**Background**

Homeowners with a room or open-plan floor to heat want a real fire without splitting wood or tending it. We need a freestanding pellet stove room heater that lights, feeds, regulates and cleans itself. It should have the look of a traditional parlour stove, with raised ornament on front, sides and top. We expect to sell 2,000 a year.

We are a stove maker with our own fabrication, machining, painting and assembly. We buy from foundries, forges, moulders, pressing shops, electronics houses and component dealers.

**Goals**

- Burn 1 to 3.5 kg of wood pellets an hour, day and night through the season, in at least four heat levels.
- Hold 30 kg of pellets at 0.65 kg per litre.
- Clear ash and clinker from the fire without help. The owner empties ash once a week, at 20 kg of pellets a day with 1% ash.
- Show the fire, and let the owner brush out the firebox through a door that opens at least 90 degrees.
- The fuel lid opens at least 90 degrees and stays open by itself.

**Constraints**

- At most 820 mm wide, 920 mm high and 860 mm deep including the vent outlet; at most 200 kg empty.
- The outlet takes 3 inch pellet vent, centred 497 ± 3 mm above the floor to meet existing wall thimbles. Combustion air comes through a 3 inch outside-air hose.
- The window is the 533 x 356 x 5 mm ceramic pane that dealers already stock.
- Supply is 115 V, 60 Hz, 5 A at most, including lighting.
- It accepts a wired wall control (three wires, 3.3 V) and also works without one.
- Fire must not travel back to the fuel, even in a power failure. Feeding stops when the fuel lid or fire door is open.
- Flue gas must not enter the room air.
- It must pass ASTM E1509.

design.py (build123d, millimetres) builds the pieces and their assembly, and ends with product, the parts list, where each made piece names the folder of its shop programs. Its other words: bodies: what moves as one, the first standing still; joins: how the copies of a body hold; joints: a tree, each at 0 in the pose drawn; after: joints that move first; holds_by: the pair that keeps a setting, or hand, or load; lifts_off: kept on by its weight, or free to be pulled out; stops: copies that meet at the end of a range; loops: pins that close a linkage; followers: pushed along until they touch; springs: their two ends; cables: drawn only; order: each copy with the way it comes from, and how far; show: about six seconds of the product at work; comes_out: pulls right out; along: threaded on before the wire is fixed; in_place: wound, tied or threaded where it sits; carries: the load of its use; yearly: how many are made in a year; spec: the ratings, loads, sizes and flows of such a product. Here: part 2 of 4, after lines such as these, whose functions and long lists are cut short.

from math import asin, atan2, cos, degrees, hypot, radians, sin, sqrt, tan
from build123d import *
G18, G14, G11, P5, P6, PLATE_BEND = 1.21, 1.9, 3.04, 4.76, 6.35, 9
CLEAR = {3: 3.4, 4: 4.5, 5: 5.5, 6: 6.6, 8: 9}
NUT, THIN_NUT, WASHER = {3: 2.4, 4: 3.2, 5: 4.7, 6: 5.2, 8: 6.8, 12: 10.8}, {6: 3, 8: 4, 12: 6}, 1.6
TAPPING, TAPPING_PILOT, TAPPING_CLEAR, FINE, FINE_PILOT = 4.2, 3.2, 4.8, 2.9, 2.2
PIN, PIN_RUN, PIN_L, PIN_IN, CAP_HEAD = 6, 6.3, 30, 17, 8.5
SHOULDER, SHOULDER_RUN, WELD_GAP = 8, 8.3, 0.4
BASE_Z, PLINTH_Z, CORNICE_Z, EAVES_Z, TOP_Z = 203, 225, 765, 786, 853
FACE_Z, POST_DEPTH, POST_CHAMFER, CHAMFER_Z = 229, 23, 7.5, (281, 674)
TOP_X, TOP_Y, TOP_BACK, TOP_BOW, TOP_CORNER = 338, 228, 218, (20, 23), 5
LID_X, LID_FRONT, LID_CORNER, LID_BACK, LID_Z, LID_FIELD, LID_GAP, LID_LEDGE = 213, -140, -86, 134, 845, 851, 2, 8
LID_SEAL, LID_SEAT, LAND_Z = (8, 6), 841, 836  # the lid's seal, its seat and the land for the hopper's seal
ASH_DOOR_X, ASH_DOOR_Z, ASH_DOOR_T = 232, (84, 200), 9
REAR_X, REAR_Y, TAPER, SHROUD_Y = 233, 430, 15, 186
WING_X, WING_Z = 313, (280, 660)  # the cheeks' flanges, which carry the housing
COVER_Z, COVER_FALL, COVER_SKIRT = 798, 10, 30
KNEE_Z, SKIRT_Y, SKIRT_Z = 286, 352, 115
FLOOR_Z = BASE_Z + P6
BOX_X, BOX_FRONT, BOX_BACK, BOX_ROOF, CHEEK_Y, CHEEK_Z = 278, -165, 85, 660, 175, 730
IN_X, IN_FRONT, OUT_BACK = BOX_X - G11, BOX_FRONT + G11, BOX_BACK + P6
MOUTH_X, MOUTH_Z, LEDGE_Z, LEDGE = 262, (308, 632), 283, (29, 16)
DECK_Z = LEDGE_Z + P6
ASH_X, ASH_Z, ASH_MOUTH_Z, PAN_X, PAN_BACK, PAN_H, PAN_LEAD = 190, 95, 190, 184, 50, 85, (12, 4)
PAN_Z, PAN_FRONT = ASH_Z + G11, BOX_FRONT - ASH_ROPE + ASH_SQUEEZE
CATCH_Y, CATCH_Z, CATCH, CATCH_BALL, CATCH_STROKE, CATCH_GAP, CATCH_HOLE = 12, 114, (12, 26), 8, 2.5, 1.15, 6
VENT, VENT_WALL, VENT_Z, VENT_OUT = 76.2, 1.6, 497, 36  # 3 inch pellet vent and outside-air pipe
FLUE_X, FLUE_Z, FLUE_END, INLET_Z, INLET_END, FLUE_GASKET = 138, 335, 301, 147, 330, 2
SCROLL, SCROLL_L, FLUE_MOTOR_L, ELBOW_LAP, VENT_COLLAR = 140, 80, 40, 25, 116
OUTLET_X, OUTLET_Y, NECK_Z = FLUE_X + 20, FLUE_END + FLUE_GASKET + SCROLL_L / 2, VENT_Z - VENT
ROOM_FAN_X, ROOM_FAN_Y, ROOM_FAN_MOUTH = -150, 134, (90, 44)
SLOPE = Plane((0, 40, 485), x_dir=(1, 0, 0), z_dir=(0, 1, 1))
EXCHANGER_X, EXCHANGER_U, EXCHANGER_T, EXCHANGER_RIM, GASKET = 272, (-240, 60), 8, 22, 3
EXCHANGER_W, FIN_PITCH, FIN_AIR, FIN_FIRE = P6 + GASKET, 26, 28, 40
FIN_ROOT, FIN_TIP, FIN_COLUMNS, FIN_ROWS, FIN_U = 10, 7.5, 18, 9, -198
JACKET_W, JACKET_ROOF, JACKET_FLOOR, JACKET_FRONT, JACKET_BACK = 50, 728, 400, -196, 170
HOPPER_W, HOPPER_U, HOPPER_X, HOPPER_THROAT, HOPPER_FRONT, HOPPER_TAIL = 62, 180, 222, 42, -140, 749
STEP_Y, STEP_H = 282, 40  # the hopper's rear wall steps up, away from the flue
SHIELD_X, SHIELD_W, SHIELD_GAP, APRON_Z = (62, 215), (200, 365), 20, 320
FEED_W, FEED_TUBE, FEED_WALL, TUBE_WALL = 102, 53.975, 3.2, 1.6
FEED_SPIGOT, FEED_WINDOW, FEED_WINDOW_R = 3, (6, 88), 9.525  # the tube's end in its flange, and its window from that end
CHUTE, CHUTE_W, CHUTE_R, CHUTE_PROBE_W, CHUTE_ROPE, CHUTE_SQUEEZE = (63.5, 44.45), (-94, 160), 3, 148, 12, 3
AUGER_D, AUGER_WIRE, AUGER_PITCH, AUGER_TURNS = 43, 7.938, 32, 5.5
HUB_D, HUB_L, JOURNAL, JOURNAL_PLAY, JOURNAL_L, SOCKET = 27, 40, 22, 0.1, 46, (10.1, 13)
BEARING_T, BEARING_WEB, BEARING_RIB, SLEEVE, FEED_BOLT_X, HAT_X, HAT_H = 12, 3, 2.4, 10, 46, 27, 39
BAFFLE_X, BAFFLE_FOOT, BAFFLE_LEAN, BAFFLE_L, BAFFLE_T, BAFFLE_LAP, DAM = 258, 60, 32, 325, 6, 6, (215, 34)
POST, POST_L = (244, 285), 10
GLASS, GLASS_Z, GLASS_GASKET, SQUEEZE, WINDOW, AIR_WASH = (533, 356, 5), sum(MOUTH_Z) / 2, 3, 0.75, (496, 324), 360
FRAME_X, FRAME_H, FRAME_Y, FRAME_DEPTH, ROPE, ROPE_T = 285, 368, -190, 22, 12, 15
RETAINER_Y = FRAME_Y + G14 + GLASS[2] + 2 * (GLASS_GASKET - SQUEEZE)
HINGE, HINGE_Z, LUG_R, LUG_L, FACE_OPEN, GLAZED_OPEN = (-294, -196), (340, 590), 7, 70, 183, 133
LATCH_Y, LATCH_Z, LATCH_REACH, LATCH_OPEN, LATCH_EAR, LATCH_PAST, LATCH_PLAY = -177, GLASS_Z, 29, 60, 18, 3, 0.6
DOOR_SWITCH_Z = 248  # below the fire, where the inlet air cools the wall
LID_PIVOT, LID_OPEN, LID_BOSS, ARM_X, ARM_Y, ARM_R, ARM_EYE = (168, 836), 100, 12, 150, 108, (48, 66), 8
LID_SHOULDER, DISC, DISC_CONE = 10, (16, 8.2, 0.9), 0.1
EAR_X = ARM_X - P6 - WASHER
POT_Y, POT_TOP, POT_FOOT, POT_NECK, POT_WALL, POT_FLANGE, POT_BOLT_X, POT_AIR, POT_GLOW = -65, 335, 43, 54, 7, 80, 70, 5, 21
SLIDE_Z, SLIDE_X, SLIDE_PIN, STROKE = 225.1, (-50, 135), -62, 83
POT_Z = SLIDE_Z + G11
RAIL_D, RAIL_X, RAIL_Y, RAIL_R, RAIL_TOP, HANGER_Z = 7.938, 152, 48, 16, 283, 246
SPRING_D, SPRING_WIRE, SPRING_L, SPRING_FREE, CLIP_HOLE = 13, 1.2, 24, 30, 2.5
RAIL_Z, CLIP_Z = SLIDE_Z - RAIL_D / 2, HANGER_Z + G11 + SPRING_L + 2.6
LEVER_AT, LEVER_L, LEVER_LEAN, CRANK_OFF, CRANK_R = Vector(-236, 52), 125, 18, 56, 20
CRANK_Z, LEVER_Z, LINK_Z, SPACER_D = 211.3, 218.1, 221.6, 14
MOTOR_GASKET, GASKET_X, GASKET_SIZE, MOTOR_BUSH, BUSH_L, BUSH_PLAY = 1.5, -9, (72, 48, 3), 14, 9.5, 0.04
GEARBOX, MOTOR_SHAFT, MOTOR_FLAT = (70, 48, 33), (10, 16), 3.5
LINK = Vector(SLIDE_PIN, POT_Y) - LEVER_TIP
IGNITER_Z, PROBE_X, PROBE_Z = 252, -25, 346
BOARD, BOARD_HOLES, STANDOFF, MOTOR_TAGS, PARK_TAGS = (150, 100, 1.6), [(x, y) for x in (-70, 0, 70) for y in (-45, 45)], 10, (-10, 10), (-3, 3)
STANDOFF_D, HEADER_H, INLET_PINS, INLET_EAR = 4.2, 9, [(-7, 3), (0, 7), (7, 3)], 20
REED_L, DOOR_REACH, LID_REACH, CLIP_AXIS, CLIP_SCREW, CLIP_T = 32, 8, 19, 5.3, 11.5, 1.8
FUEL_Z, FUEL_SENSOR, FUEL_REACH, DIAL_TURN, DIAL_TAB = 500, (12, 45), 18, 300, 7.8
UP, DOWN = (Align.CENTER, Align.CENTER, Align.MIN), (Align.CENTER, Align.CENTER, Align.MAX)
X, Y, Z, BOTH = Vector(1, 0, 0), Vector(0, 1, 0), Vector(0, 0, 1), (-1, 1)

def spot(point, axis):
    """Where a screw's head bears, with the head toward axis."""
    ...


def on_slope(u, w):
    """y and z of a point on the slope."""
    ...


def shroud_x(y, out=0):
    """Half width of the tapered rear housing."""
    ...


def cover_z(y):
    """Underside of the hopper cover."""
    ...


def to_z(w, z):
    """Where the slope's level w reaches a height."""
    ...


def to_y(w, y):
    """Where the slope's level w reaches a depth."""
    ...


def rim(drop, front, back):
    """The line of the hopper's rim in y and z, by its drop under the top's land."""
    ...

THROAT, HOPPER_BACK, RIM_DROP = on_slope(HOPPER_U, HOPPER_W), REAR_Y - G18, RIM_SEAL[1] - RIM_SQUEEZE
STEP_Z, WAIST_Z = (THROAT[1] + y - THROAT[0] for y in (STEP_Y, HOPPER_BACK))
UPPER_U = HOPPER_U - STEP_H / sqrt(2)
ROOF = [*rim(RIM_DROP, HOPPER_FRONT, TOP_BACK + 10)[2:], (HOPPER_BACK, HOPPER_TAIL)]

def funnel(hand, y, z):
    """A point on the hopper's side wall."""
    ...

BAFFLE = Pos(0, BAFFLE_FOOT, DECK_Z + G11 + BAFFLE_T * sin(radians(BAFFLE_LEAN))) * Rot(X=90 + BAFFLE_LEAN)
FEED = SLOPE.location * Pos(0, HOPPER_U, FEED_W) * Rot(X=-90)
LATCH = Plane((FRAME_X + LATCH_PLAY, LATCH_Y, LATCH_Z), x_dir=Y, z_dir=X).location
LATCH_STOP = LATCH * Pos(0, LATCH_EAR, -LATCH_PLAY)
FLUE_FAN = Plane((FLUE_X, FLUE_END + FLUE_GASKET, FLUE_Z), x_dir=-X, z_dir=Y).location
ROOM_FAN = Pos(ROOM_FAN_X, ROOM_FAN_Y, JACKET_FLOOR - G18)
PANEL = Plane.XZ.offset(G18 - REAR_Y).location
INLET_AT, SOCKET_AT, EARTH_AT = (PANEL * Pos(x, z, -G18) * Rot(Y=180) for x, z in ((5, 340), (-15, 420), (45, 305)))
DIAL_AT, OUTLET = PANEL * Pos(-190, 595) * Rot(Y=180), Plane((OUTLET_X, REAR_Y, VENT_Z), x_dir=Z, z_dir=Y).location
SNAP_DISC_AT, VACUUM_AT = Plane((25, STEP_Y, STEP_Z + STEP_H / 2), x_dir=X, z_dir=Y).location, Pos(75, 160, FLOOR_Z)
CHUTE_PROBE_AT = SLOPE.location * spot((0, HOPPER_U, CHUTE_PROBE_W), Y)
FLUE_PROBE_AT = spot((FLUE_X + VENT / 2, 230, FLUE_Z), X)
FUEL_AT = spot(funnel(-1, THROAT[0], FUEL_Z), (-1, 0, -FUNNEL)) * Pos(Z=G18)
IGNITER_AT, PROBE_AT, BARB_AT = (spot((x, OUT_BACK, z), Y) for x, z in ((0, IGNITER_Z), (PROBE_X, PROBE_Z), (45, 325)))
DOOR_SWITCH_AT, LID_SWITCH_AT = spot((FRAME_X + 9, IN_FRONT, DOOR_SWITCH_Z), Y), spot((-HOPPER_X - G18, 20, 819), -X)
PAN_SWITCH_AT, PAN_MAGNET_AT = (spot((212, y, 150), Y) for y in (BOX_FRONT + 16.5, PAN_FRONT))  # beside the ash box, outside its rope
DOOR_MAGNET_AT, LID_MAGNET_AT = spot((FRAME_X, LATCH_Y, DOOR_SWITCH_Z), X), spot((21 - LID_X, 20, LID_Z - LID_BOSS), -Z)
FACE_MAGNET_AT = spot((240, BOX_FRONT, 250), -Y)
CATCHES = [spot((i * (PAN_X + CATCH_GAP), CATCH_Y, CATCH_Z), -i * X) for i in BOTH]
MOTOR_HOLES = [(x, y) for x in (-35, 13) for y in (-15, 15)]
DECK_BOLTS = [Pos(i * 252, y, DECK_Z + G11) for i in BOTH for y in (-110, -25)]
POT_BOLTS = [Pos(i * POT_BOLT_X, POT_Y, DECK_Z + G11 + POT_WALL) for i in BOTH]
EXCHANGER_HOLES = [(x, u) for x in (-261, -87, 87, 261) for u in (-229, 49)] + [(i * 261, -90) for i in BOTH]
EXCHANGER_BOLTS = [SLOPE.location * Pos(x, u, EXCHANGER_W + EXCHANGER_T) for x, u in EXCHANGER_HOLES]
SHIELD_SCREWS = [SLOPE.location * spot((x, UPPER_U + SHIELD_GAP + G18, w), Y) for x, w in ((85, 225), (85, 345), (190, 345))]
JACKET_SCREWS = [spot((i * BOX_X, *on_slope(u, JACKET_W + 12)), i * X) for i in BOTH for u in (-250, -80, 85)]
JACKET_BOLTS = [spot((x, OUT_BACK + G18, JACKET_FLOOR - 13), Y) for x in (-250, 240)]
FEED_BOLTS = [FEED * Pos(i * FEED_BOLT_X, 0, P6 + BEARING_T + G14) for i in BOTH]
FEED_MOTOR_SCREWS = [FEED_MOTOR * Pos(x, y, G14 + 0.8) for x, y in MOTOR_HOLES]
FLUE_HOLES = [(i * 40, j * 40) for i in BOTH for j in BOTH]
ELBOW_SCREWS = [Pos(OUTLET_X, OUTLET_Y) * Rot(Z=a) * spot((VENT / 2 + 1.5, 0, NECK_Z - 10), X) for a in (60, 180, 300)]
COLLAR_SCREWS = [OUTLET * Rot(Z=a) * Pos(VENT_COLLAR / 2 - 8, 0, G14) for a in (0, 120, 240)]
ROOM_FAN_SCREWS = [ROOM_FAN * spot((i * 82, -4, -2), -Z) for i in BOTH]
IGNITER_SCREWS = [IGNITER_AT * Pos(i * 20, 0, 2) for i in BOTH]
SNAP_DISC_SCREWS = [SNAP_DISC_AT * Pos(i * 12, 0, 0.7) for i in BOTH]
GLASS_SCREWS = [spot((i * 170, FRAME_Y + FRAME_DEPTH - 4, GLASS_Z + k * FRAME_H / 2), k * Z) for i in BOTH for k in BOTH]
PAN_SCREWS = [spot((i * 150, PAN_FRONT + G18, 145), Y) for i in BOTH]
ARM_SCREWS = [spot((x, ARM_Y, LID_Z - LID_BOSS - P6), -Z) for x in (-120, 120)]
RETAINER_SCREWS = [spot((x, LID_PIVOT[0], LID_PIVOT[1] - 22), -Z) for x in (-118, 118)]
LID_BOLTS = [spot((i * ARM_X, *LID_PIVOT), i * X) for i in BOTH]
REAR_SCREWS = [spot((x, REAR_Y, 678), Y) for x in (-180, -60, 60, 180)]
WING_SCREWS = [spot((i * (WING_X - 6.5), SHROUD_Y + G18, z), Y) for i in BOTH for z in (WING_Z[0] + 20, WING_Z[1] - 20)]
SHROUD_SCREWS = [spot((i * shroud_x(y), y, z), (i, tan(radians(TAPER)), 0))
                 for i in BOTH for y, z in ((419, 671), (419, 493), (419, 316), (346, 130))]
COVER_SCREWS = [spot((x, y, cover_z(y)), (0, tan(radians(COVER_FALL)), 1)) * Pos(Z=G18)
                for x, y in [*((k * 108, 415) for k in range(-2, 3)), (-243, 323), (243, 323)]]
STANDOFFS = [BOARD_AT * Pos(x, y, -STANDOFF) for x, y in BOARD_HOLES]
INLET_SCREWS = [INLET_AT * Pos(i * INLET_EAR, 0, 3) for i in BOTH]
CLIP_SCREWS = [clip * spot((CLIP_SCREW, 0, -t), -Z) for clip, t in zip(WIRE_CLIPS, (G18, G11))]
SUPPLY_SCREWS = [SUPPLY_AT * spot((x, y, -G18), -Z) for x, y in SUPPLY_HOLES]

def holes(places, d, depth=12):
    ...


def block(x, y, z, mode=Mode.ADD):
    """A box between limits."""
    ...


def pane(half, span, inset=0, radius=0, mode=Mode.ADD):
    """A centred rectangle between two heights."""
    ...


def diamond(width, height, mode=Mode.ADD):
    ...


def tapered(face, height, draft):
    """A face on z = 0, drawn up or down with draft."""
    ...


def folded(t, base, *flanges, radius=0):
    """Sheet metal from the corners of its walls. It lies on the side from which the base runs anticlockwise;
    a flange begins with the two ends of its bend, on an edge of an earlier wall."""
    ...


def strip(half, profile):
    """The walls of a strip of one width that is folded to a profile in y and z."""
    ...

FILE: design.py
def make_front_plate():
    with BuildPart() as front:
        with BuildSketch(Plane.XZ.offset(-IN_FRONT)):
            pane(FRAME_X - 1, (FLOOR_Z, BOX_ROOF + 10))
            with Locations((FRAME_X + 7, DOOR_SWITCH_Z)):
                RectangleRounded(28, 26, 4)
            pane(MOUTH_X, MOUTH_Z, 0, 10, Mode.SUBTRACT)
        extrude(amount=G11)
        holes([DOOR_SWITCH_AT], 8.4)
        holes([FACE_MAGNET_AT], CLEAR[5])
    return front.part

def make_back_plate():
    knee, brow = to_y(0, BOX_BACK), to_z(0, BOX_ROOF)
    slope, roof, wall = strip(IN_X, [brow, knee]) + strip(IN_X, [brow, (IN_FRONT, BOX_ROOF)]) + strip(IN_X, [knee, (BOX_BACK, FLOOR_Z)])
    with BuildPart() as back:
        add(folded(P6, slope, roof, wall))
        with BuildSketch(SLOPE):
            pane(EXCHANGER_X, EXCHANGER_U, EXCHANGER_RIM, 10)
        extrude(amount=P6, mode=Mode.SUBTRACT)
        holes(EXCHANGER_BOLTS, 6, 20)
        holes([spot((FLUE_X, BOX_BACK, FLUE_Z), Y)], VENT + WELD_GAP)
        holes([IGNITER_AT], 20)
        holes([PROBE_AT], 6)
        holes([*JACKET_BOLTS, *IGNITER_SCREWS, BARB_AT], 5)
    return back.part


def make_ledge():
    with BuildPart() as ledge:
        with BuildSketch(Plane.XY.offset(LEDGE_Z)):
            pane(IN_X, (IN_FRONT, BOX_BACK))
            pane(IN_X - LEDGE[0] + LEDGE[1] - 3, (IN_FRONT, BOX_BACK), LEDGE[1], 8, Mode.SUBTRACT)
        extrude(amount=P6)
        holes(DECK_BOLTS, 6)
    return ledge.part


def make_ash_box():
    y0, y1 = IN_FRONT, BOX_BACK
    with BuildPart() as box:
        add(folded(G11, [(-ASH_X, y0, ASH_Z), (ASH_X, y0, ASH_Z), (ASH_X, y1, ASH_Z), (-ASH_X, y1, ASH_Z)],
                   *[[(i * ASH_X, y0, ASH_Z), (i * ASH_X, y1, ASH_Z), (i * ASH_X, y1, BASE_Z), (i * ASH_X, y0, BASE_Z)] for i in BOTH]))
        holes(CATCHES, CATCH[0] + 0.5)
    return box.part


def make_ash_flange():
    with BuildPart() as flange:
        with BuildSketch(Plane.XZ.offset(-IN_FRONT)):
            pane(ASH_DOOR_X - 4, (ASH_DOOR_Z[0] + 2, BASE_Z))
            pane(ASH_X - G11, (PAN_Z, ASH_MOUTH_Z), 0, G11, Mode.SUBTRACT)
        extrude(amount=G11)
        holes([PAN_SWITCH_AT], 20, 20)  # way for the magnet on the ash door
    return flange.part


def make_switch_plate():
    """It stands on the ash box's side and carries the ash pan's switch."""
    x, y, z = PAN_SWITCH_AT.position
    with BuildPart() as plate:
        block((ASH_X, x + 14), (y - G11, y), (z - 14, z + 14))
        holes([PAN_SWITCH_AT], 8.4)
    return plate.part


def make_ash_back():
    with BuildPart() as back:
        with BuildSketch(Plane.XZ.offset(-BOX_BACK)):
            pane(ASH_X + 4, (ASH_Z - 4, BASE_Z))
            with Locations((0, INLET_Z)):
                Circle((VENT + WELD_GAP) / 2, mode=Mode.SUBTRACT)
        extrude(amount=-G11)
    return back.part


def tube(d, wall, length):
    with BuildPart() as pipe:
        Cylinder(d / 2, length, align=UP)
        Hole(d / 2 - wall)
    return pipe.part


def make_inlet_pipe():
    return tube(VENT, VENT_WALL, INLET_END - BOX_BACK)  # takes a 3 inch outside-air hose


def make_flue_pipe():
    with BuildPart() as pipe:
        add(tube(VENT, VENT_WALL, FLUE_END - BOX_BACK))
        holes([spot((FLUE_X, BOX_BACK, FLUE_Z), Y).inverse() * FLUE_PROBE_AT * Pos(Z=1)], CLEAR[6], 5)
    return pipe.part


def make_flue_flange():
    with BuildPart() as flange:
        with BuildSketch():
            RectangleRounded(102, 102, 10)
            Circle((VENT + WELD_GAP) / 2, mode=Mode.SUBTRACT)
        extrude(amount=-P5)
        holes(FLUE_HOLES, CLEAR[5])
    return flange.part

def make_baffle_tab():
    """It laps behind the baffle's edge and notch, and carries a post."""
    x, y = IN_X - POST[0], POST[1]
    with BuildPart() as tab:
        block((0, IN_X - BAFFLE_X + BAFFLE_LAP), (6, BAFFLE_L), (-P6 / 2, P6 / 2))
        block((0, x + 14), (y - 24, y + 14), (-P6 / 2, P6 / 2))
        holes([(x, y)], 6)
    return tab.part


def make_male_hinge():
    """It reaches back round the front plate's edge, and is welded along the cheek."""
    edge, wall, step = 1 - FRAME_X - HINGE[0], -BOX_X - HINGE[0], IN_FRONT - HINGE[1]
    with BuildPart() as lug:
        with BuildSketch():
            Circle(LUG_R)
            Polygon((-LUG_R, 0), (LUG_R, 0), (LUG_R, step - 6), (edge - WELD_GAP / 2, step - 4), (edge - WELD_GAP / 2, step), (wall, step),
                    (wall, LUG_L), (wall - 8, LUG_L), (-2 * LUG_R, step), align=None)
        extrude(amount=-P6)
        Hole(PIN / 2)
    return lug.part


def make_exchanger(drilled=True):
    """The air side's pins stand between the fire side's, so that no two roots meet in a heavy place."""
    def pins(columns, first, z):
        grid = [((i - (columns - 1) / 2) * FIN_PITCH, first + k * FIN_PITCH) for i in range(columns) for k in range(FIN_ROWS)]
        return [(x, u, z) for x, u in grid if abs(x) > 50 or u < -45]
    with BuildPart() as exchanger:
        with BuildSketch():
            pane(EXCHANGER_X, EXCHANGER_U, 0, 8)
        extrude(amount=EXCHANGER_T, taper=2)
        with BuildSketch():
            RectangleRounded(CHUTE[0] + 8, CHUTE[1] + 8, CHUTE_R + 4)
        extrude(amount=EXCHANGER_T, taper=-2, mode=Mode.SUBTRACT)
        with Locations(*pins(FIN_COLUMNS - 1, FIN_U + FIN_PITCH / 2, EXCHANGER_T)):
            Cone(FIN_ROOT / 2, FIN_TIP / 2, FIN_AIR, align=UP)
        with Locations(*pins(FIN_COLUMNS, FIN_U, 0)):
            Cone(FIN_TIP / 2, FIN_ROOT / 2, FIN_FIRE, align=DOWN)
        roots = [edge for edge in exchanger.edges().filter_by(GeomType.CIRCLE) if edge.is_closed and edge.radius > FIN_TIP / 2 + 0.1]
        chamfer(roots, 1.5)
        if drilled:
            holes(EXCHANGER_HOLES, CLEAR[6])
    return exchanger.part


def make_baffle():
    """It stands on the deck and leans on two latches, free to grow."""
    chute = (BAFFLE.inverse() * SLOPE.location * Pos(Z=CHUTE_W[0] + 4)).position.Y
    with BuildSketch() as outline:
        pane(BAFFLE_X, (0, BAFFLE_L), 0, 6)
        with Locations((0, chute)):
            RectangleRounded(CHUTE[0] + 5, CHUTE[1] + 9, CHUTE_R + 1, mode=Mode.SUBTRACT)
        with Locations((PROBE_X, 0)):
            SlotOverall(136, 9, rotation=90, mode=Mode.SUBTRACT)
        with Locations(*[(i * BAFFLE_X, POST[1] - 5) for i in BOTH]):  # notches that pass the posts' heads
            RectangleRounded(2 * (BAFFLE_X - POST[0] + 8), 27, 5, mode=Mode.SUBTRACT)
    with BuildSketch() as rib:
        SlotOverall(110, 9)
    with BuildSketch() as dam:
        SlotOverall(2 * (POST[0] - 17), 8)  # it passes between the tabs
    with BuildPart() as baffle:
        extrude(outline.sketch, amount=BAFFLE_T, taper=2)
        with Locations((0, chute, BAFFLE_T)):  # ribs that fan out from the chute
            with PolarLocations(115, 9, 0, 180, endpoint=True):
                add(tapered(rib.face(), 3, 40))
        add(Pos(Y=DAM[0]) * tapered(dam.face(), -DAM[1], 2))  # it turns the gas in among the exchanger's pins
    return baffle.part


def make_baffle_latch():
    """It drops over a post, behind its head; a screwdriver in the notch lifts it."""
    with BuildPart() as latch:
        with BuildSketch():
            pane(18, (-26, 34), 0, 6)
            with Locations((0, -20)):
                SlotOverall(40 + SHOULDER, SHOULDER_RUN, rotation=90, mode=Mode.SUBTRACT)
            with Locations((0, -26), (-18, 20), (18, 20)):
                diamond(16, 14, Mode.SUBTRACT)
        extrude(amount=G11)
    return latch.part

def round_chute(out):
    with BuildSketch() as outline:
        RectangleRounded(CHUTE[0] + 2 * out, CHUTE[1] + 2 * out, CHUTE_R + out)
    return outline.sketch


def make_jacket():
    brow, knee = to_z(JACKET_W, JACKET_ROOF), to_y(JACKET_W, JACKET_BACK)
    walls = strip(IN_X - 2.5, [knee, (JACKET_BACK, JACKET_FLOOR), (OUT_BACK, JACKET_FLOOR), (OUT_BACK, JACKET_FLOOR - 22)])
    corners = [(-275, JACKET_W), (115, JACKET_W), (115, JACKET_W + 20), (-275, JACKET_W + 20)]
    with BuildPart() as jacket:
        add(folded(G18, *strip(IN_X, [brow, knee]), *walls, *strip(IN_X - 2.5, [brow, (JACKET_FRONT, JACKET_ROOF)]),
                   *[[(i * IN_X, *on_slope(u, w)) for u, w in corners] for i in BOTH]))
        with BuildSketch(SLOPE.offset(JACKET_W)):
            add(round_chute(CHUTE_ROPE + 2))
        extrude(amount=G18, mode=Mode.SUBTRACT)
        with Locations(ROOM_FAN):
            Box(*ROOM_FAN_MOUTH, 6, mode=Mode.SUBTRACT)
        holes([*JACKET_SCREWS, *ROOM_FAN_SCREWS], TAPPING_PILOT, 6)
        holes(JACKET_BOLTS, CLEAR[5], 3)
    return jacket.part


# Hopper and feed; the hopper is welded tight and sealed to top and lid, so that no draught runs through the fuel
def rear_wall(past=0):
    """Corners of the hopper's rear wall, from the step up; the sides stand a little past it, for the weld."""
    y, z = STEP_Y + past, STEP_Z + past * (1 - sqrt(2))
    return [(y, z), (y, z + STEP_H), (y + WAIST_Z - z - STEP_H, WAIST_Z), (HOPPER_BACK, z + STEP_H + HOPPER_BACK - y)]


def make_trough():
    def wall(*line):
        return [funnel(-1, *line[0]), *[funnel(1, *p) for p in line], *[funnel(-1, *p) for p in line[:0:-1]]]
    brow, (foot, *upper) = to_y(HOPPER_W, HOPPER_FRONT), rear_wall()
    with BuildPart() as trough:
        add(folded(G18, wall(THROAT, to_z(HOPPER_W, WAIST_Z), brow)[::-1], wall(THROAT, foot), wall(foot, upper[0]), wall(*upper),
                   wall(upper[-1], (HOPPER_BACK, HOPPER_TAIL - G18)), wall(brow, (HOPPER_FRONT, LAND_Z - RIM_DROP))))
        with BuildSketch(SLOPE.offset(HOPPER_W)):
            add(round_chute(WELD_GAP / 2))
        extrude(amount=G18, mode=Mode.SUBTRACT)
        holes([FEED], FEED_TUBE + 2, 3)
        holes(FEED_BOLTS, 8, 25)
        holes([CHUTE_PROBE_AT], CLEAR[6], 3)
        holes(REAR_SCREWS + SHIELD_SCREWS, TAPPING_PILOT, 25)
        holes(SNAP_DISC_SCREWS, FINE_PILOT, 4)
    return trough.part


def make_hopper_roof():
    with BuildPart() as roof:
        add(folded(G18, strip(HOPPER_X, ROOF)[1][::-1], strip(HOPPER_X, ROOF[1::-1])[0]))
    return roof.part


def hopper_side(hand):
    past = 4
    foot, (*step, waist, knee) = THROAT[1] - past, rear_wall(past)
    front, brow = to_z(HOPPER_W - past, WAIST_Z), to_y(HOPPER_W - past, HOPPER_FRONT - past)
    upper = [front, waist, knee, (HOPPER_BACK, HOPPER_TAIL + past), *rim(RIM_DROP, HOPPER_FRONT - past, ROOF[1][0] + 25)[::-1], brow]
    lower = [front, waist, *step[::-1], (THROAT[0] + 2, foot), (THROAT[0] - 2, foot)]
    with BuildPart() as side:
        add(folded(G18, [funnel(hand, *p) for p in upper][::hand], [funnel(hand, *p) for p in lower]))
        if hand < 0:
            holes([LID_SWITCH_AT], 8.4)
            holes([FUEL_AT], FUEL_SENSOR[0] + 0.4)
    return side.part


def make_left_hopper_side():
    return hopper_side(-1)


def make_right_hopper_side():
    return hopper_side(1)


def make_heat_shield():
    """Air rises on both sides of it, between flue and hopper; its apron hangs between flue blower and feed drive."""
    (x0, x1), u = SHIELD_X, UPPER_U + SHIELD_GAP
    low, high, middle = (on_slope(u, w) for w in (*SHIELD_W, SHIELD_W[0] + 70))
    with BuildPart() as shield:
        add(folded(G18, [(x0, *low), (x0, *high), (x1, *high), (x1, *low)],
                   [(x0, *p) for p in (low, middle, (middle[0], APRON_Z), (low[0] - 30, APRON_Z))]))
        holes(SHIELD_SCREWS, TAPPING_CLEAR, 3)
    return shield.part


def make_hopper_bracket():
    width, corners = IN_X - HOPPER_X - G18, [(0, -45), (0, 45), (32, 45), (32, -45)]
    with BuildPart() as bracket:
        add(folded(G11, [(0, 0, -45), (-width, 0, -45), (-width, 0, 45), (0, 0, 45)], *[[(x, y, z) for y, z in corners] for x in (0, -width)]))
        holes([spot((0, 18, k * 28), X) for k in BOTH], CLEAR[6], 5)
    return bracket.part


def make_chute():
    with BuildPart() as chute:
        with BuildSketch(Plane.XY.offset(CHUTE_W[0])):
            RectangleRounded(*CHUTE, CHUTE_R)
            offset(amount=-TUBE_WALL, mode=Mode.SUBTRACT)
        extrude(amount=CHUTE_W[1] - CHUTE_W[0])
        holes([spot((0, CHUTE[1] / 2, FEED_W), Y)], FEED_TUBE + WELD_GAP, 5)
        holes([spot((0, CHUTE[1] / 2, CHUTE_PROBE_W), Y)], 5, 5)
    return chute.part


def make_chute_collar():
    """One presses the rope on the exchanger, and one fills the jacket's hole."""
    with BuildPart() as collar:
        with BuildSketch():
            add(round_chute(CHUTE_ROPE))
            add(round_chute(WELD_GAP / 2), mode=Mode.SUBTRACT)
        extrude(amount=G14)
    return collar.part


def make_chute_cap():
    with BuildPart() as lid:
        with BuildSketch():
            add(round_chute(2))
        extrude(amount=G14)
    return lid.part


def make_feed_tube():
    """It ties the feed flange to the chute, and so takes the auger's thrust; pellets fall in through the window in its upper half."""
    with BuildPart() as pipe:
        add(tube(FEED_TUBE, FEED_WALL, FEED_SPIGOT + HOPPER_U - CHUTE[1] / 2 + TUBE_WALL))
        with BuildSketch(Plane.YZ):
            with Locations((FEED_TUBE / 2, 0)):
                pane(FEED_TUBE / 2, FEED_WINDOW, 0, FEED_WINDOW_R)
        extrude(amount=FEED_TUBE, both=True, mode=Mode.SUBTRACT)
    return pipe.part


def feed_outline():
    with BuildSketch() as outline:
        diamond(2 * FEED_BOLT_X + 58, 78)
        fillet(vertices().group_by(Axis.X)[0] + vertices().group_by(Axis.X)[-1], 13)
        fillet([v for v in vertices() if abs(v.X) < 1], 32)
    return outline.sketch


def make_feed_flange():
    with BuildPart() as flange:
        extrude(feed_outline(), amount=P6)
        Hole((FEED_TUBE + WELD_GAP) / 2)
        holes([(i * FEED_BOLT_X, 0) for i in BOTH], 5)
    return flange.part


def make_feed_bearing():
    """A ribbed tray; steel sleeves in its bosses take the bolts' load."""
    bosses = [(i * FEED_BOLT_X, 0) for i in BOTH]
    with BuildSketch() as pockets:
        offset(feed_outline(), -BEARING_RIB - 0.4)
        Circle(JOURNAL / 2 + BEARING_WEB, mode=Mode.SUBTRACT)
        Rectangle(4 * FEED_BOLT_X, BEARING_RIB, mode=Mode.SUBTRACT)
        with Locations(*bosses):
            Circle(SLEEVE / 2 + BEARING_RIB, mode=Mode.SUBTRACT)
        fillet([v for v in vertices() if abs(v.Y) < BEARING_RIB], 1)
    with BuildPart() as bearing:
        add(tapered(feed_outline().face(), BEARING_T, 1))
        add([Pos(Z=BEARING_WEB) * tapered(pocket, BEARING_T, -1) for pocket in pockets.faces()], mode=Mode.SUBTRACT)
        fillet(bearing.edges().filter_by_position(Axis.Z, BEARING_WEB - 0.1, BEARING_WEB + 0.1), 0.9)
        for d, places in ((JOURNAL, [(0, 0)]), (SLEEVE, bosses)):  # bores with half a degree of draft
            with Locations(*places):
                Cone(d / 2 + 0.1, d / 2 + 0.22, BEARING_T, align=UP, mode=Mode.SUBTRACT)
    return bearing.part


def make_feed_bracket():
    def wall(x0, z0, x1, z1, y0, y1):
        return [(x0, y0, z0), (x0, y1, z0), (x1, y1, z1), (x1, y0, z1)]
    with BuildPart() as bracket:
        add(folded(G14, wall(-HAT_X, HAT_H, HAT_X, HAT_H, -22, 44),
                   *[wall(i * HAT_X, HAT_H, i * HAT_X, G14, -22, 44) for i in BOTH],
                   *[wall(i * HAT_X, G14, i * (FEED_BOLT_X + 11), G14, -22, 44) for i in BOTH]))
        foot = (FEED * Pos(Z=P6 + BEARING_T)).inverse()
        holes([foot * b for b in FEED_BOLTS], CLEAR[5], 4)
        holes([foot * s for s in FEED_MOTOR_SCREWS], CLEAR[4], 4)
        holes([(0, 0, HAT_H)], MOTOR_BUSH, 4)
    return bracket.part


def make_auger_shaft():
    """Its shoulder is at z = 0; the motor's shaft goes into the far end."""
    with BuildPart() as shaft:
        Cylinder(HUB_D / 2, HUB_L, align=DOWN)
        Cylinder((JOURNAL - JOURNAL_PLAY) / 2, JOURNAL_L, align=UP)
        chamfer([shaft.edges().filter_by(GeomType.CIRCLE).sort_by(Axis.Z)[k] for k in (0, -1)], 1)
        holes([(0, 0, JOURNAL_L)], *SOCKET)
        holes([spot((0, -JOURNAL / 2, JOURNAL_L - 6), Y)], 6, JOURNAL / 2 - 2)
    return shaft.part


def make_auger_spring():
    path = Edge.make_helix(AUGER_PITCH, AUGER_PITCH * AUGER_TURNS, (AUGER_D - AUGER_WIRE) / 2)
    with BuildPart() as spring:
        with BuildSketch(Plane(path @ 0, z_dir=Y)):
            Circle(AUGER_WIRE / 2)
        sweep(path=path, is_frenet=True)
    return spring.part


# Firepot and cleaner
def make_deck():
    with BuildPart() as deck:
        with BuildSketch(Plane.XY.offset(DECK_Z)):
            pane(MOUTH_X - 1, (IN_FRONT + 7, -12), 0, 5)
            pane(BAFFLE_X - BAFFLE_LAP - 2, (POT_Y, BOX_BACK - 7), 0, 5)  # it lifts out between the baffle's tabs
            with Locations((0, POT_Y)):
                Circle(POT_NECK + 1.5, mode=Mode.SUBTRACT)
        extrude(amount=G11)
        holes(DECK_BOLTS + POT_BOLTS, CLEAR[6])
    return deck.part


POT_SEAT, POT_RIM = DECK_Z + G11 - POT_Z, POT_TOP - POT_Z
POT_BORE = [(POT_FOOT - POT_WALL, 0), (POT_NECK - POT_WALL, POT_SEAT), (POT_NECK - 3, POT_RIM)]
POT_TURNED = [(POT_FOOT, 0), (POT_NECK, POT_SEAT), (POT_FLANGE, POT_SEAT), (POT_FLANGE, POT_SEAT + POT_WALL)]
POT_COLLAR = [(POT_NECK + 4, POT_SEAT + POT_WALL), (POT_NECK + 3, POT_RIM)]
POT_HOLES = [Rot(Z=a) * spot((POT_FOOT, 0, z), X) for z, first in ((14, 0), (29, 15), (44, 0)) for a in range(first, 360, 30)
             if abs(a - 90) > 20 or z > 40]


def make_firepot():
    with BuildPart() as pot:
        with BuildSketch(Plane.XZ):
            Polygon(*POT_TURNED, *POT_COLLAR, *POT_BORE[::-1], align=None)
        revolve()
        holes(POT_HOLES, POT_AIR, 14)
        holes([spot((0, POT_FOOT, IGNITER_Z - POT_Z), Y)], POT_GLOW, 14)
        holes([(i * POT_BOLT_X, 0, POT_SEAT) for i in BOTH], CLEAR[6])
    return pot.part


def make_pot_floor():
    (x0, x1), y = SLIDE_X, RAIL_Y + RAIL_D / 2 + G11 + 3
    with BuildPart() as floor:
        add(folded(G11, [(x0, -y, G11), (x0, y, G11), (x1, y, G11), (x1, -y, G11)],
                   *[[(x0, j * y, G11), (x1, j * y, G11), (x1, j * y, -14), (x0, j * y, -14)] for j in BOTH]))
        with BuildSketch():
            with Locations((SLIDE_PIN + 10, 0)):
                SlotCenterToCenter(20, 22)
        extrude(amount=G11)
        holes([(x, v) for x in range(-30, 31, 10) for v in range(-30, 31, 10) if hypot(x, v) < 33], 4.5)
        holes([(STROKE, 0)], 2 * (POT_FOOT - POT_WALL) + 4)
        holes([(SLIDE_PIN, 0)], PIN_RUN)
    return floor.part


def make_rail():
    with BuildPart() as rail:
        with BuildLine(Plane.XZ) as path:
            FilletPolyline((-RAIL_X, RAIL_TOP), (-RAIL_X, RAIL_Z), (RAIL_X, RAIL_Z), (RAIL_X, RAIL_TOP), radius=RAIL_R)
        with BuildSketch(Plane.XY.offset(RAIL_TOP)):
            with Locations((-RAIL_X, 0)):
                Circle(RAIL_D / 2)
        sweep(path=path.wire())
        holes([spot((i * RAIL_X, 0, CLIP_Z), X) for i in BOTH], CLIP_HOLE, 6)
    return rail.part


def make_hanger():
    y = RAIL_Y + 21
    web, *legs = strip(14, [(-y, HANGER_Z), (y, HANGER_Z), (y, DECK_Z)]) + strip(14, [(-y, HANGER_Z), (-y, DECK_Z)])
    with BuildPart() as hanger:
        add(folded(G11, web, *legs))
        holes([(0, j * RAIL_Y, HANGER_Z) for j in BOTH], RAIL_D + 1.5)
    return hanger.part


def make_rail_spring():
    return tube(SPRING_D, SPRING_WIRE, SPRING_L)


def make_crank():
    with BuildPart() as crank:
        with BuildSketch():
            with Locations((CRANK_R / 2, 0)):
                SlotCenterToCenter(CRANK_R, 24)
        extrude(amount=P6)
        with BuildSketch():  # D hole for the motor's shaft
            Circle(MOTOR_SHAFT[0] / 2 + 0.1)
            split(bisect_by=Plane.YZ.offset(-MOTOR_FLAT - 0.1))
        extrude(amount=P6, mode=Mode.SUBTRACT)
        holes([(CRANK_R, 0)], 6)
        holes([spot((-8, 0, P6 / 2), X)], 3, 6)
    return crank.part


def make_lever():
    with BuildPart() as lever:
        with BuildSketch():
            with Locations((LEVER_L / 2, 0)):
                SlotCenterToCenter(LEVER_L, 22)
            with Locations((CRANK_OFF, 0)):
                SlotCenterToCenter(2 * CRANK_R + 2, SHOULDER_RUN, mode=Mode.SUBTRACT)
        extrude(amount=G11)
        Hole(SHOULDER_RUN / 2)
        holes([(LEVER_L, 0)], PIN_RUN)
    return lever.part


def make_lever_spacer():
    return tube(SPACER_D, (SPACER_D - SHOULDER_RUN) / 2, LEVER_Z - FLOOR_Z)


def make_link():
    with BuildPart() as link:
        with BuildSketch():
            with Locations((LINK.length / 2, 0)):
                SlotCenterToCenter(LINK.length, 18)
        extrude(amount=G11)
        holes([(0, 0), (LINK.length, 0)], SHOULDER_RUN)
    return link.part


def make_motor_gasket():
    with BuildPart() as gasket:
        with BuildSketch():
            with Locations((GASKET_X, 0)):
                RectangleRounded(*GASKET_SIZE)
        extrude(amount=MOTOR_GASKET)
        Hole(MOTOR_BUSH / 2)
        holes(MOTOR_HOLES, CLEAR[4])
    return gasket.part

# Glazed door and ash pan
def make_door_frame():
    z0, z1, back, gap = GLASS_Z - FRAME_H / 2, GLASS_Z + FRAME_H / 2, FRAME_Y + FRAME_DEPTH, 2 * G14 + 0.2
    x, low = FRAME_X, DOOR_SWITCH_Z - 9
    left = [(FRAME_Y, z0 + gap), (FRAME_Y, z1 - gap), (back, z1 - gap), (back, z0 + gap)]
    right = [*left[:3], (back, low), (FRAME_Y + 6, low), (FRAME_Y + 6, z0 + gap)]  # it runs on down to carry the magnet
    with BuildPart() as frame:
        add(folded(G14, [(-x, FRAME_Y, z0), (-x, FRAME_Y, z1), (x, FRAME_Y, z1), (x, FRAME_Y, z0)],
                   *[[(gap - x, FRAME_Y, z), (x - gap, FRAME_Y, z), (x - gap, back, z), (gap - x, back, z)] for z in (z0, z1)],
                   [(-x, *p) for p in left], [(x, *p) for p in right]))
        with BuildSketch(Plane.XZ.offset(-FRAME_Y)):
            with Locations((0, GLASS_Z)):
                RectangleRounded(*WINDOW, 18)
        extrude(amount=-G14, mode=Mode.SUBTRACT)
        holes(GLASS_SCREWS, TAPPING_CLEAR, 4)
        holes([LATCH], PIN_RUN, 4)
        holes([LATCH_STOP], CLEAR[5], 4)
        holes([DOOR_MAGNET_AT], CLEAR[3], 4)
    return frame.part


def make_glass_retainer():
    """Its top rail is the air wash's deflector: it turns the air down the inside of the glass."""
    z0, z1, back = GLASS_Z - FRAME_H / 2 + G14, GLASS_Z + FRAME_H / 2 - G14, FRAME_Y + FRAME_DEPTH
    with BuildPart() as retainer:
        add(folded(G18, *strip(MOUTH_X + ROPE, [(RETAINER_Y, z1), (RETAINER_Y, z0), (back, z0)]), *strip(MOUTH_X + ROPE, [(RETAINER_Y, z1), (back, z1)])))
        with BuildSketch(Plane.XZ.offset(-RETAINER_Y)):
            with Locations((0, GLASS_Z)):
                RectangleRounded(WINDOW[0] + 8, WINDOW[1] + 4, 18)
        extrude(amount=-G18, mode=Mode.SUBTRACT)
        holes(GLASS_SCREWS, TAPPING_PILOT, 5)
    return retainer.part


def make_female_hinge():
    reach, root = -FRAME_X - HINGE[0], FRAME_Y - HINGE[1]
    with BuildPart() as lug:
        with BuildSketch():
            Circle(LUG_R)
            Polygon((-LUG_R, 0), (LUG_R, 0), (reach, root + 4), (reach, root + 20), (0, root + 20), (-LUG_R, root + 10), align=None)
        extrude(amount=P6)
        Hole(PIN_RUN / 2)
    return lug.part


def make_latch():
    """A hook that rises behind the pin, draws the door onto its rope and stops past centre; the handle hangs down."""
    seat, ear = LATCH_REACH + SHOULDER / 2, 10
    root, tip = (Vector(LATCH_REACH, 0) + Vector(SHOULDER / 2, y).rotate(Axis.Z, LATCH_PAST) for y in (-6, 18))
    lap = degrees(asin((ear + CAP_HEAD) / 2 / LATCH_EAR))
    with BuildPart() as latch:
        with BuildSketch():
            Circle(9)
            with BuildLine():
                Polyline((-9, 0), (-26, -115), (-10, -115), (3, -26), (16, -15), (seat + 2, -15))
                ThreePointArc((seat + 2, -15), (seat + 10, -1), tip + (3, 2))
                FilletPolyline(tip + (3, 2), tip, root, (0, root.Y), (-9, 0), radius=1.5)
            make_face()
            fillet(vertices().group_by(Axis.Y)[0], 7)
            with Locations(*[Rot(Z=a) * Pos(LATCH_EAR / 2, 0) for a in (90 - lap, 90 + LATCH_OPEN + lap)]):  # ears for the stop
                SlotCenterToCenter(LATCH_EAR, ear)
        extrude(amount=P5)
        Hole(SHOULDER_RUN / 2)
    return latch.part

def make_ash_pan():
    x, y0, y1, top, gap = PAN_X, PAN_FRONT, PAN_BACK, PAN_Z + PAN_H, 2 * G18 + 0.1
    low, end, (lead, inward) = PAN_Z + 5, y1 + 4, PAN_LEAD  # the sides run on, and turn in as ramps for the catches
    side = [(y0 + gap, PAN_Z), (y1 - gap, PAN_Z), (y1 - gap, low), (end, low), (end, top), (y0 + gap, top)]
    with BuildPart() as pan:
        add(folded(G18, [(-x, y0, PAN_Z), (x, y0, PAN_Z), (x, y1, PAN_Z), (-x, y1, PAN_Z)],
                   *[[(gap - x, y, PAN_Z), (x - gap, y, PAN_Z), (x - gap, y, top), (gap - x, y, top)] for y in (y0, y1)],
                   *[[(i * x, *corner) for corner in side] for i in BOTH],
                   *[[(i * x, end, low), (i * x, end, top), *[(i * (x - inward), end + lead, z) for z in (top, low)]] for i in BOTH]))
        holes(PAN_SCREWS, CLEAR[5], 4)
        holes(CATCHES, CATCH_HOLE, 4)
    return pan.part


# Lid hinge
def make_lid_hinge():
    z, y0, y1 = LID_Z - LID_BOSS, ARM_Y - 12, ARM_Y + 12
    ahead, above = LID_PIVOT[0] - LID_BACK - LID_LEDGE, LAND_Z - LID_PIVOT[1]  # the ledge that stops the open lid
    spoke = 180 + LID_OPEN + degrees(asin(ARM_EYE / hypot(ahead, above)) - atan2(above, ahead))
    with BuildSketch() as neck:
        Circle(ARM_R[1])
        Circle(ARM_R[0], mode=Mode.SUBTRACT)
        Polygon((0, 0), *[Vector(120, 0).rotate(Axis.Z, a) for a in (202, 245, spoke)], align=None, mode=Mode.INTERSECT)
        with Locations(Rot(Z=spoke) * Pos(ARM_R[1] / 2 - ARM_EYE / 2, 0)):
            SlotOverall(ARM_R[1] + ARM_EYE, 2 * ARM_EYE)
    with BuildPart() as hinge:
        add(folded(P6, [(-ARM_X, y0, z), (-ARM_X, y1, z), (ARM_X, y1, z), (ARM_X, y0, z)],
                   *[[(i * ARM_X, y0, z), (i * ARM_X, y1, z), (i * ARM_X, y1, z - 34), (i * ARM_X, y0 + 12, z - 34), (i * ARM_X, y0, z - 20)] for i in BOTH],
                   radius=PLATE_BEND))
        for x in (-ARM_X, ARM_X - P6):
            extrude(Plane((x, *LID_PIVOT), x_dir=Y, z_dir=X) * neck.sketch, amount=P6, dir=X)
        holes(ARM_SCREWS, CLEAR[6], 8)
        holes(LID_BOLTS, SHOULDER_RUN, 8)
    return hinge.part


def make_hinge_retainer():
    x, z, y0, y1 = EAR_X, RETAINER_SCREWS[0].position.Z, LID_PIVOT[0] - 11, LID_PIVOT[0] + 11
    with BuildPart() as retainer:
        add(folded(P6, [(-x, y0, z), (x, y0, z), (x, y1, z), (-x, y1, z)],
                   *[[(i * x, y0, z), (i * x, y1, z), (i * x, y1, LID_Z - 0.5), (i * x, y0, LID_Z - 0.5)] for i in BOTH], radius=PLATE_BEND))
        holes(RETAINER_SCREWS, CLEAR[6], 8)
        holes(LID_BOLTS, 6, 16)
    return retainer.part


# Rear housing
def make_cover():
    front, back, gap = TOP_BACK + 1.5, REAR_Y + 0.1, 3

    def corner(i, y, drop=0, short=0):
        return i * (shroud_x(y, 0.1) - short), y, cover_z(y) - drop
    with BuildPart() as cover:
        add(folded(G18, [corner(-1, front), corner(1, front), corner(1, back), corner(-1, back)],
                   [corner(-1, back, 0, gap), corner(1, back, 0, gap), corner(1, back, COVER_SKIRT, gap), corner(-1, back, COVER_SKIRT, gap)],
                   *[[corner(i, front), corner(i, back - gap), corner(i, back - gap, COVER_SKIRT), corner(i, front, COVER_SKIRT)] for i in BOTH]))
        holes(COVER_SCREWS, TAPPING_CLEAR, 3)
    return cover.part


def make_rear_shroud():
    top, lean = cover_z(REAR_Y), (REAR_Y - SKIRT_Y) / (KNEE_Z - SKIRT_Z)

    def corner(i, z, ahead=0):
        y = REAR_Y - lean * max(KNEE_Z - z, 0) - ahead
        return i * shroud_x(y, -G18), y, z
    x = REAR_X - 6
    with BuildPart() as shroud:
        add(folded(G18, [corner(-1, KNEE_Z), corner(1, KNEE_Z), corner(1, top), corner(-1, top)],
                   [corner(-1, KNEE_Z), corner(1, KNEE_Z), corner(1, SKIRT_Z), corner(-1, SKIRT_Z)],
                   [(-x, REAR_Y, top), (x, REAR_Y, top), (x, REAR_Y - 25, cover_z(REAR_Y - 25)), (-x, REAR_Y - 25, cover_z(REAR_Y - 25))],
                   *[[corner(i, a), corner(i, b), corner(i, b, 21), corner(i, a, 21)]
                     for i in BOTH for a, b in ((KNEE_Z + 10, top - 8), (SKIRT_Z + 2, KNEE_Z - 20))]))
        with BuildSketch(Plane(corner(0, SKIRT_Z), x_dir=X, z_dir=(0, -1, lean))):  # way for outside air and room air
            RectangleRounded(130, 190, 12)
            with Locations((0, 70)):
                with GridLocations(280, 16, 2, 6):
                    SlotOverall(110, 8)
        extrude(amount=G18, mode=Mode.SUBTRACT)
        with BuildSketch(PANEL):  # air comes in at the flue blower's motor, and leaves above the heat shield
            with Locations((FLUE_X, FLUE_Z), (FLUE_X, 620)):
                with GridLocations(0, 14, 1, 5):
                    SlotOverall(110, 7)
        extrude(amount=-G18, mode=Mode.SUBTRACT)
        holes([OUTLET], VENT + 6)
        holes([SNAP_DISC_AT * Pos(Z=REAR_Y - STEP_Y)], 6)  # a screwdriver resets the snap disc through it
        holes([DIAL_AT], 7.3)
        holes([DIAL_AT * Pos(DIAL_TAB, 0)], 3)
        holes([DIAL_AT * Rot(Z=DIAL_TURN * (k / 5 - 0.5)) * Pos(0, 15) for k in range(6)], 2)  # ticks for off and five heat levels
        with Locations(INLET_AT):
            Box(27.5, 32, 6, mode=Mode.SUBTRACT)
        holes([SOCKET_AT], 12.2)
        holes([EARTH_AT], CLEAR[4])
        holes(STANDOFFS, STANDOFF_D)
        holes(SUPPLY_SCREWS + INLET_SCREWS, CLEAR[3])
        holes(CLIP_SCREWS[:1], CLEAR[5])
        holes(REAR_SCREWS, TAPPING_CLEAR, 4)
        holes(SHROUD_SCREWS + COVER_SCREWS[:5] + COLLAR_SCREWS, TAPPING_PILOT, 4)
    return shroud.part


def make_vent_collar():
    """It carries the outlet and the vent on it; its wide holes let it find the elbow"""
    with BuildPart() as collar:
        Cylinder(VENT_COLLAR / 2, G14, align=UP)
        Hole((VENT + WELD_GAP) / 2)
        holes([OUTLET.inverse() * s for s in COLLAR_SCREWS], 6)
    return collar.part


def side_shroud(hand):
    def corner(y, z, short=0):
        return hand * (shroud_x(y) - short), y, z
    front, leg_y, leg_z, tab = SHROUD_Y + G18, 262, FLOOR_Z + 2, (300, 346)
    lip = [(hand * x, front, z) for x, z in ((shroud_x(front), FACE_Z), (shroud_x(front), EAVES_Z - 3), (WING_X, EAVES_Z - 3), (WING_X, FACE_Z))]
    outline = [(front, leg_z), (leg_y, leg_z), (leg_y, SKIRT_Z), (SKIRT_Y, SKIRT_Z), (REAR_Y - 1, KNEE_Z), (REAR_Y - 1, cover_z(REAR_Y) - 2),
               (tab[1] + 5, cover_z(tab[1] + 5) - 2), *[(y, cover_z(y)) for y in (tab[1] + 5, tab[0] - 5)],
               (tab[0] - 5, cover_z(tab[0] - 5) - 2), (front, EAVES_Z)]
    with BuildPart() as shroud:
        add(folded(G18, [corner(*p) for p in outline][::-hand], lip,
                   [corner(y, cover_z(y), short) for y, short in ((tab[0], 0), (tab[1], 0), (tab[1], 28), (tab[0], 28))]))
        holes(SHROUD_SCREWS, TAPPING_CLEAR, 3)
        holes(WING_SCREWS, CLEAR[5], 3)
        holes(COVER_SCREWS[5:], TAPPING_PILOT, 4)
    return shroud.part


def make_left_shroud():
    return side_shroud(-1)


def make_right_shroud():
    return side_shroud(1)


def make_board():
    with BuildPart() as board:
        Box(*BOARD, align=UP)
        holes(BOARD_HOLES, 3.2)
    return board.part


# Bought parts
HEX = {3: (5.5, 2), 4: (7, 2.8), 5: (8, 3.5), 6: (10, 4), 8: (13, 5.3), 12: (18, 7.5)}  # across flats, height of a bolt's head
PAN = {FINE: (5.5, 2.4), 3: (5.6, 2.4), 4: (8, 3.1), TAPPING: (8, 3.4), 5: (9.5, 3.7)}


def stack(*rounds, bore=0):
    """Round steps along z: diameter, from, to."""
    with BuildPart() as unit:
        for d, z0, z1 in rounds:
            with Locations((0, 0, z0)):
                Cylinder(d / 2, z1 - z0, align=UP)
        if bore:
            Hole(bore / 2)
    return unit.part


def hexagon(flats, height):
    return Solid.extrude(Face(Wire.make_polygon([Vector(flats / sqrt(3), 0).rotate(Axis.Z, 60 * k) for k in range(6)])), Z * height)


def make_bolt(d, length):
    with BuildPart() as bolt:
        add(hexagon(*HEX[d]))
        Cylinder(d / 2, length, align=DOWN)
    return bolt.part


def make_pan_screw(d, length):
    across, height = PAN[d]
    with BuildPart() as screw:
        add(stack((across, 0, height), (d, -length, 0)))
        fillet(screw.edges().sort_by(Axis.Z)[-1], height / 2)
        for x, y in ((d / 2, 0.4), (0.4, d / 2)):
            block((-x, x), (-y, y), (height / 2, height), Mode.SUBTRACT)
    return screw.part


def make_socket_screw(head, key, *rounds):
    """A screw with a hexagon socket in its top, which lies at z = head."""
    with BuildPart() as screw:
        add(stack(*rounds))
        add(Pos(Z=head) * hexagon(key, -0.7 * key), mode=Mode.SUBTRACT)
    return screw.part


def make_shoulder_screw(length, threaded, head=4):
    return make_socket_screw(length + head, 4, (13, length, length + head), (SHOULDER, 0, length), (6, -threaded, 0))


def make_countersunk_screw(d, length):
    with BuildPart() as screw:
        Cone(d / 2, 1.12 * d, 0.62 * d, align=DOWN)
        Cylinder(d / 2, length, align=DOWN)
    return screw.part


def make_nut(d, heights=NUT):
    with BuildPart() as nut:
        add(hexagon(HEX[d][0], heights[d]))
        Hole(d / 2)
    return nut.part


def behind(place, grip):
    """Where a nut bears, on the far side of what its screw clamps."""
    return place * spot((0, 0, -grip), -Z)


def make_disc_spring():
    """As set, nearly flat."""
    outside, inside, t = DISC
    with BuildPart() as disc:
        with BuildSketch(Plane.XZ):
            Polygon((outside / 2, 0), (outside / 2, t), (inside / 2, t + DISC_CONE), (inside / 2, DISC_CONE), align=None)
        revolve()
    return disc.part


def make_catch():
    d, length = CATCH
    with BuildPart() as sleeve:
        add(Rot(X=180) * make_socket_screw(length, 6, (d, 0, length)))
        Hole(CATCH_BALL / 2 + 0.05, CATCH_BALL + 1)
    return sleeve.part


def make_catch_ball():
    with BuildPart() as ball, Locations((0, 0, CATCH_STROKE - CATCH_BALL / 2)):
        Sphere(CATCH_BALL / 2)
    return ball.part


def make_wire_clip():
    """The wires run along y."""
    with BuildPart() as clip:
        block((0, CLIP_SCREW + 6), (-6, 6), (0, CLIP_T))
        with BuildSketch(Plane.XZ), Locations((0, CLIP_AXIS)):
            Circle(CLIP_AXIS)
            Circle(3, mode=Mode.SUBTRACT)
        extrude(amount=6, both=True)
        holes([(CLIP_SCREW, 0)], 5.3, 2)
    return clip.part


def make_clip():
    """An R-clip on a rail; its straight leg lies along x."""
    with BuildPart() as clip:
        with BuildLine() as wire:
            Line((10, 0), (-14, 0))
            loop, hug = JernArc((-14, 0), (-1, 0), 3.5, -205), CenterArc((0, 0), RAIL_D / 2 + 0.8, 135, -90)
            Spline(loop @ 1, hug @ 0, tangents=(loop % 1, hug % 0))
            JernArc(hug @ 1, hug % 1, 3, 90)
        with BuildSketch(Plane.YZ.offset(10)):
            Circle(0.8)
        sweep(path=wire.wire())
    return clip.part


def make_gear_motor(tags, hole, depth):
    length, width, height = GEARBOX
    end = GASKET_X - length / 2
    with BuildPart() as motor:
        block((end, end + length), (-width / 2, width / 2), (-height, 0))
        fillet(motor.edges().filter_by(Axis.Z), 3)
        add(Pos(end, 0, -height / 2) * Rot(Y=-90) * stack((31.5, 0, 48)))
        for y in tags:
            block((-100, end - 48), (y - 0.25, y + 0.25), (-18, -15))
        holes([(0, 0, 0)], MOTOR_SHAFT[0] + 0.1, 30)
        holes(MOTOR_HOLES, hole, depth)
    return motor.part


def make_motor_shaft(journal):
    """Its flat begins beyond the journal."""
    d, length = MOTOR_SHAFT
    with BuildPart() as shaft:
        add(stack((d, -30, length)))
        block((MOTOR_FLAT, d), (-d, d), (journal, length), Mode.SUBTRACT)
    return shaft.part


def make_cleaner_motor():
    """Its bearing boss centres it in the base, and passes the crank's side load on to the base."""
    with BuildPart() as motor:
        add(make_gear_motor(MOTOR_TAGS + PARK_TAGS, CLEAR[4], GEARBOX[2]))
        add(stack((MOTOR_BUSH - BUSH_PLAY, 0, BUSH_L), bore=MOTOR_SHAFT[0] + 0.1))
        chamfer(motor.faces().sort_by(Axis.Z)[-1].outer_wire().edges(), 0.6)
    return motor.part


def make_collar():
    with BuildPart() as collar:
        add(stack((36, 0, 12), bore=JOURNAL))
        with Locations(spot((0, 14, 6), Y)):
            Hole(3, 5)
    return collar.part


def make_flue_fan():
    """Its inlet is at z = 0; the neck takes 3 inch vent."""
    neck = FLUE_FAN.inverse() * Pos(OUTLET_X, OUTLET_Y, FLUE_Z)
    rise, end = NECK_Z - FLUE_Z, SCROLL_L + FLUE_MOTOR_L
    with BuildPart() as fan:
        add(stack((SCROLL, 0, SCROLL_L), (84, SCROLL_L, end)))
        add(stack((SCROLL - 4, 8, SCROLL_L - 2), (VENT - 4, 0, 8)), mode=Mode.SUBTRACT)
        add(neck * stack((VENT + 3, rise - ELBOW_LAP - 8, rise)))
        add(neck * stack((VENT - 8, 20, rise - ELBOW_LAP), (VENT + 0.2, rise - ELBOW_LAP, rise)), mode=Mode.SUBTRACT)
        holes(FLUE_HOLES, 5, 7)
        holes([FLUE_FAN.inverse() * s for s in ELBOW_SCREWS], TAPPING_CLEAR, 3)
        for j in BOTH:
            block((40, 50), (j * 6, j * 6.8), (end - 16, end - 10))
    return fan.part


def make_elbow():
    """Its end takes 3 inch pellet vent."""
    with BuildPart() as elbow:
        with BuildLine(Plane.YZ) as path:
            FilletPolyline((OUTLET_Y, NECK_Z - ELBOW_LAP), (OUTLET_Y, VENT_Z), (REAR_Y + VENT_OUT, VENT_Z), radius=VENT)
        with BuildSketch(Plane.XY.offset(NECK_Z - ELBOW_LAP)):
            with Locations((0, OUTLET_Y)):
                Circle(VENT / 2)
                Circle(VENT / 2 - 1.2, mode=Mode.SUBTRACT)
        sweep(path=path.wire())
        holes([Pos(X=-OUTLET_X) * s for s in ELBOW_SCREWS], TAPPING_PILOT, 5)
    return elbow.part
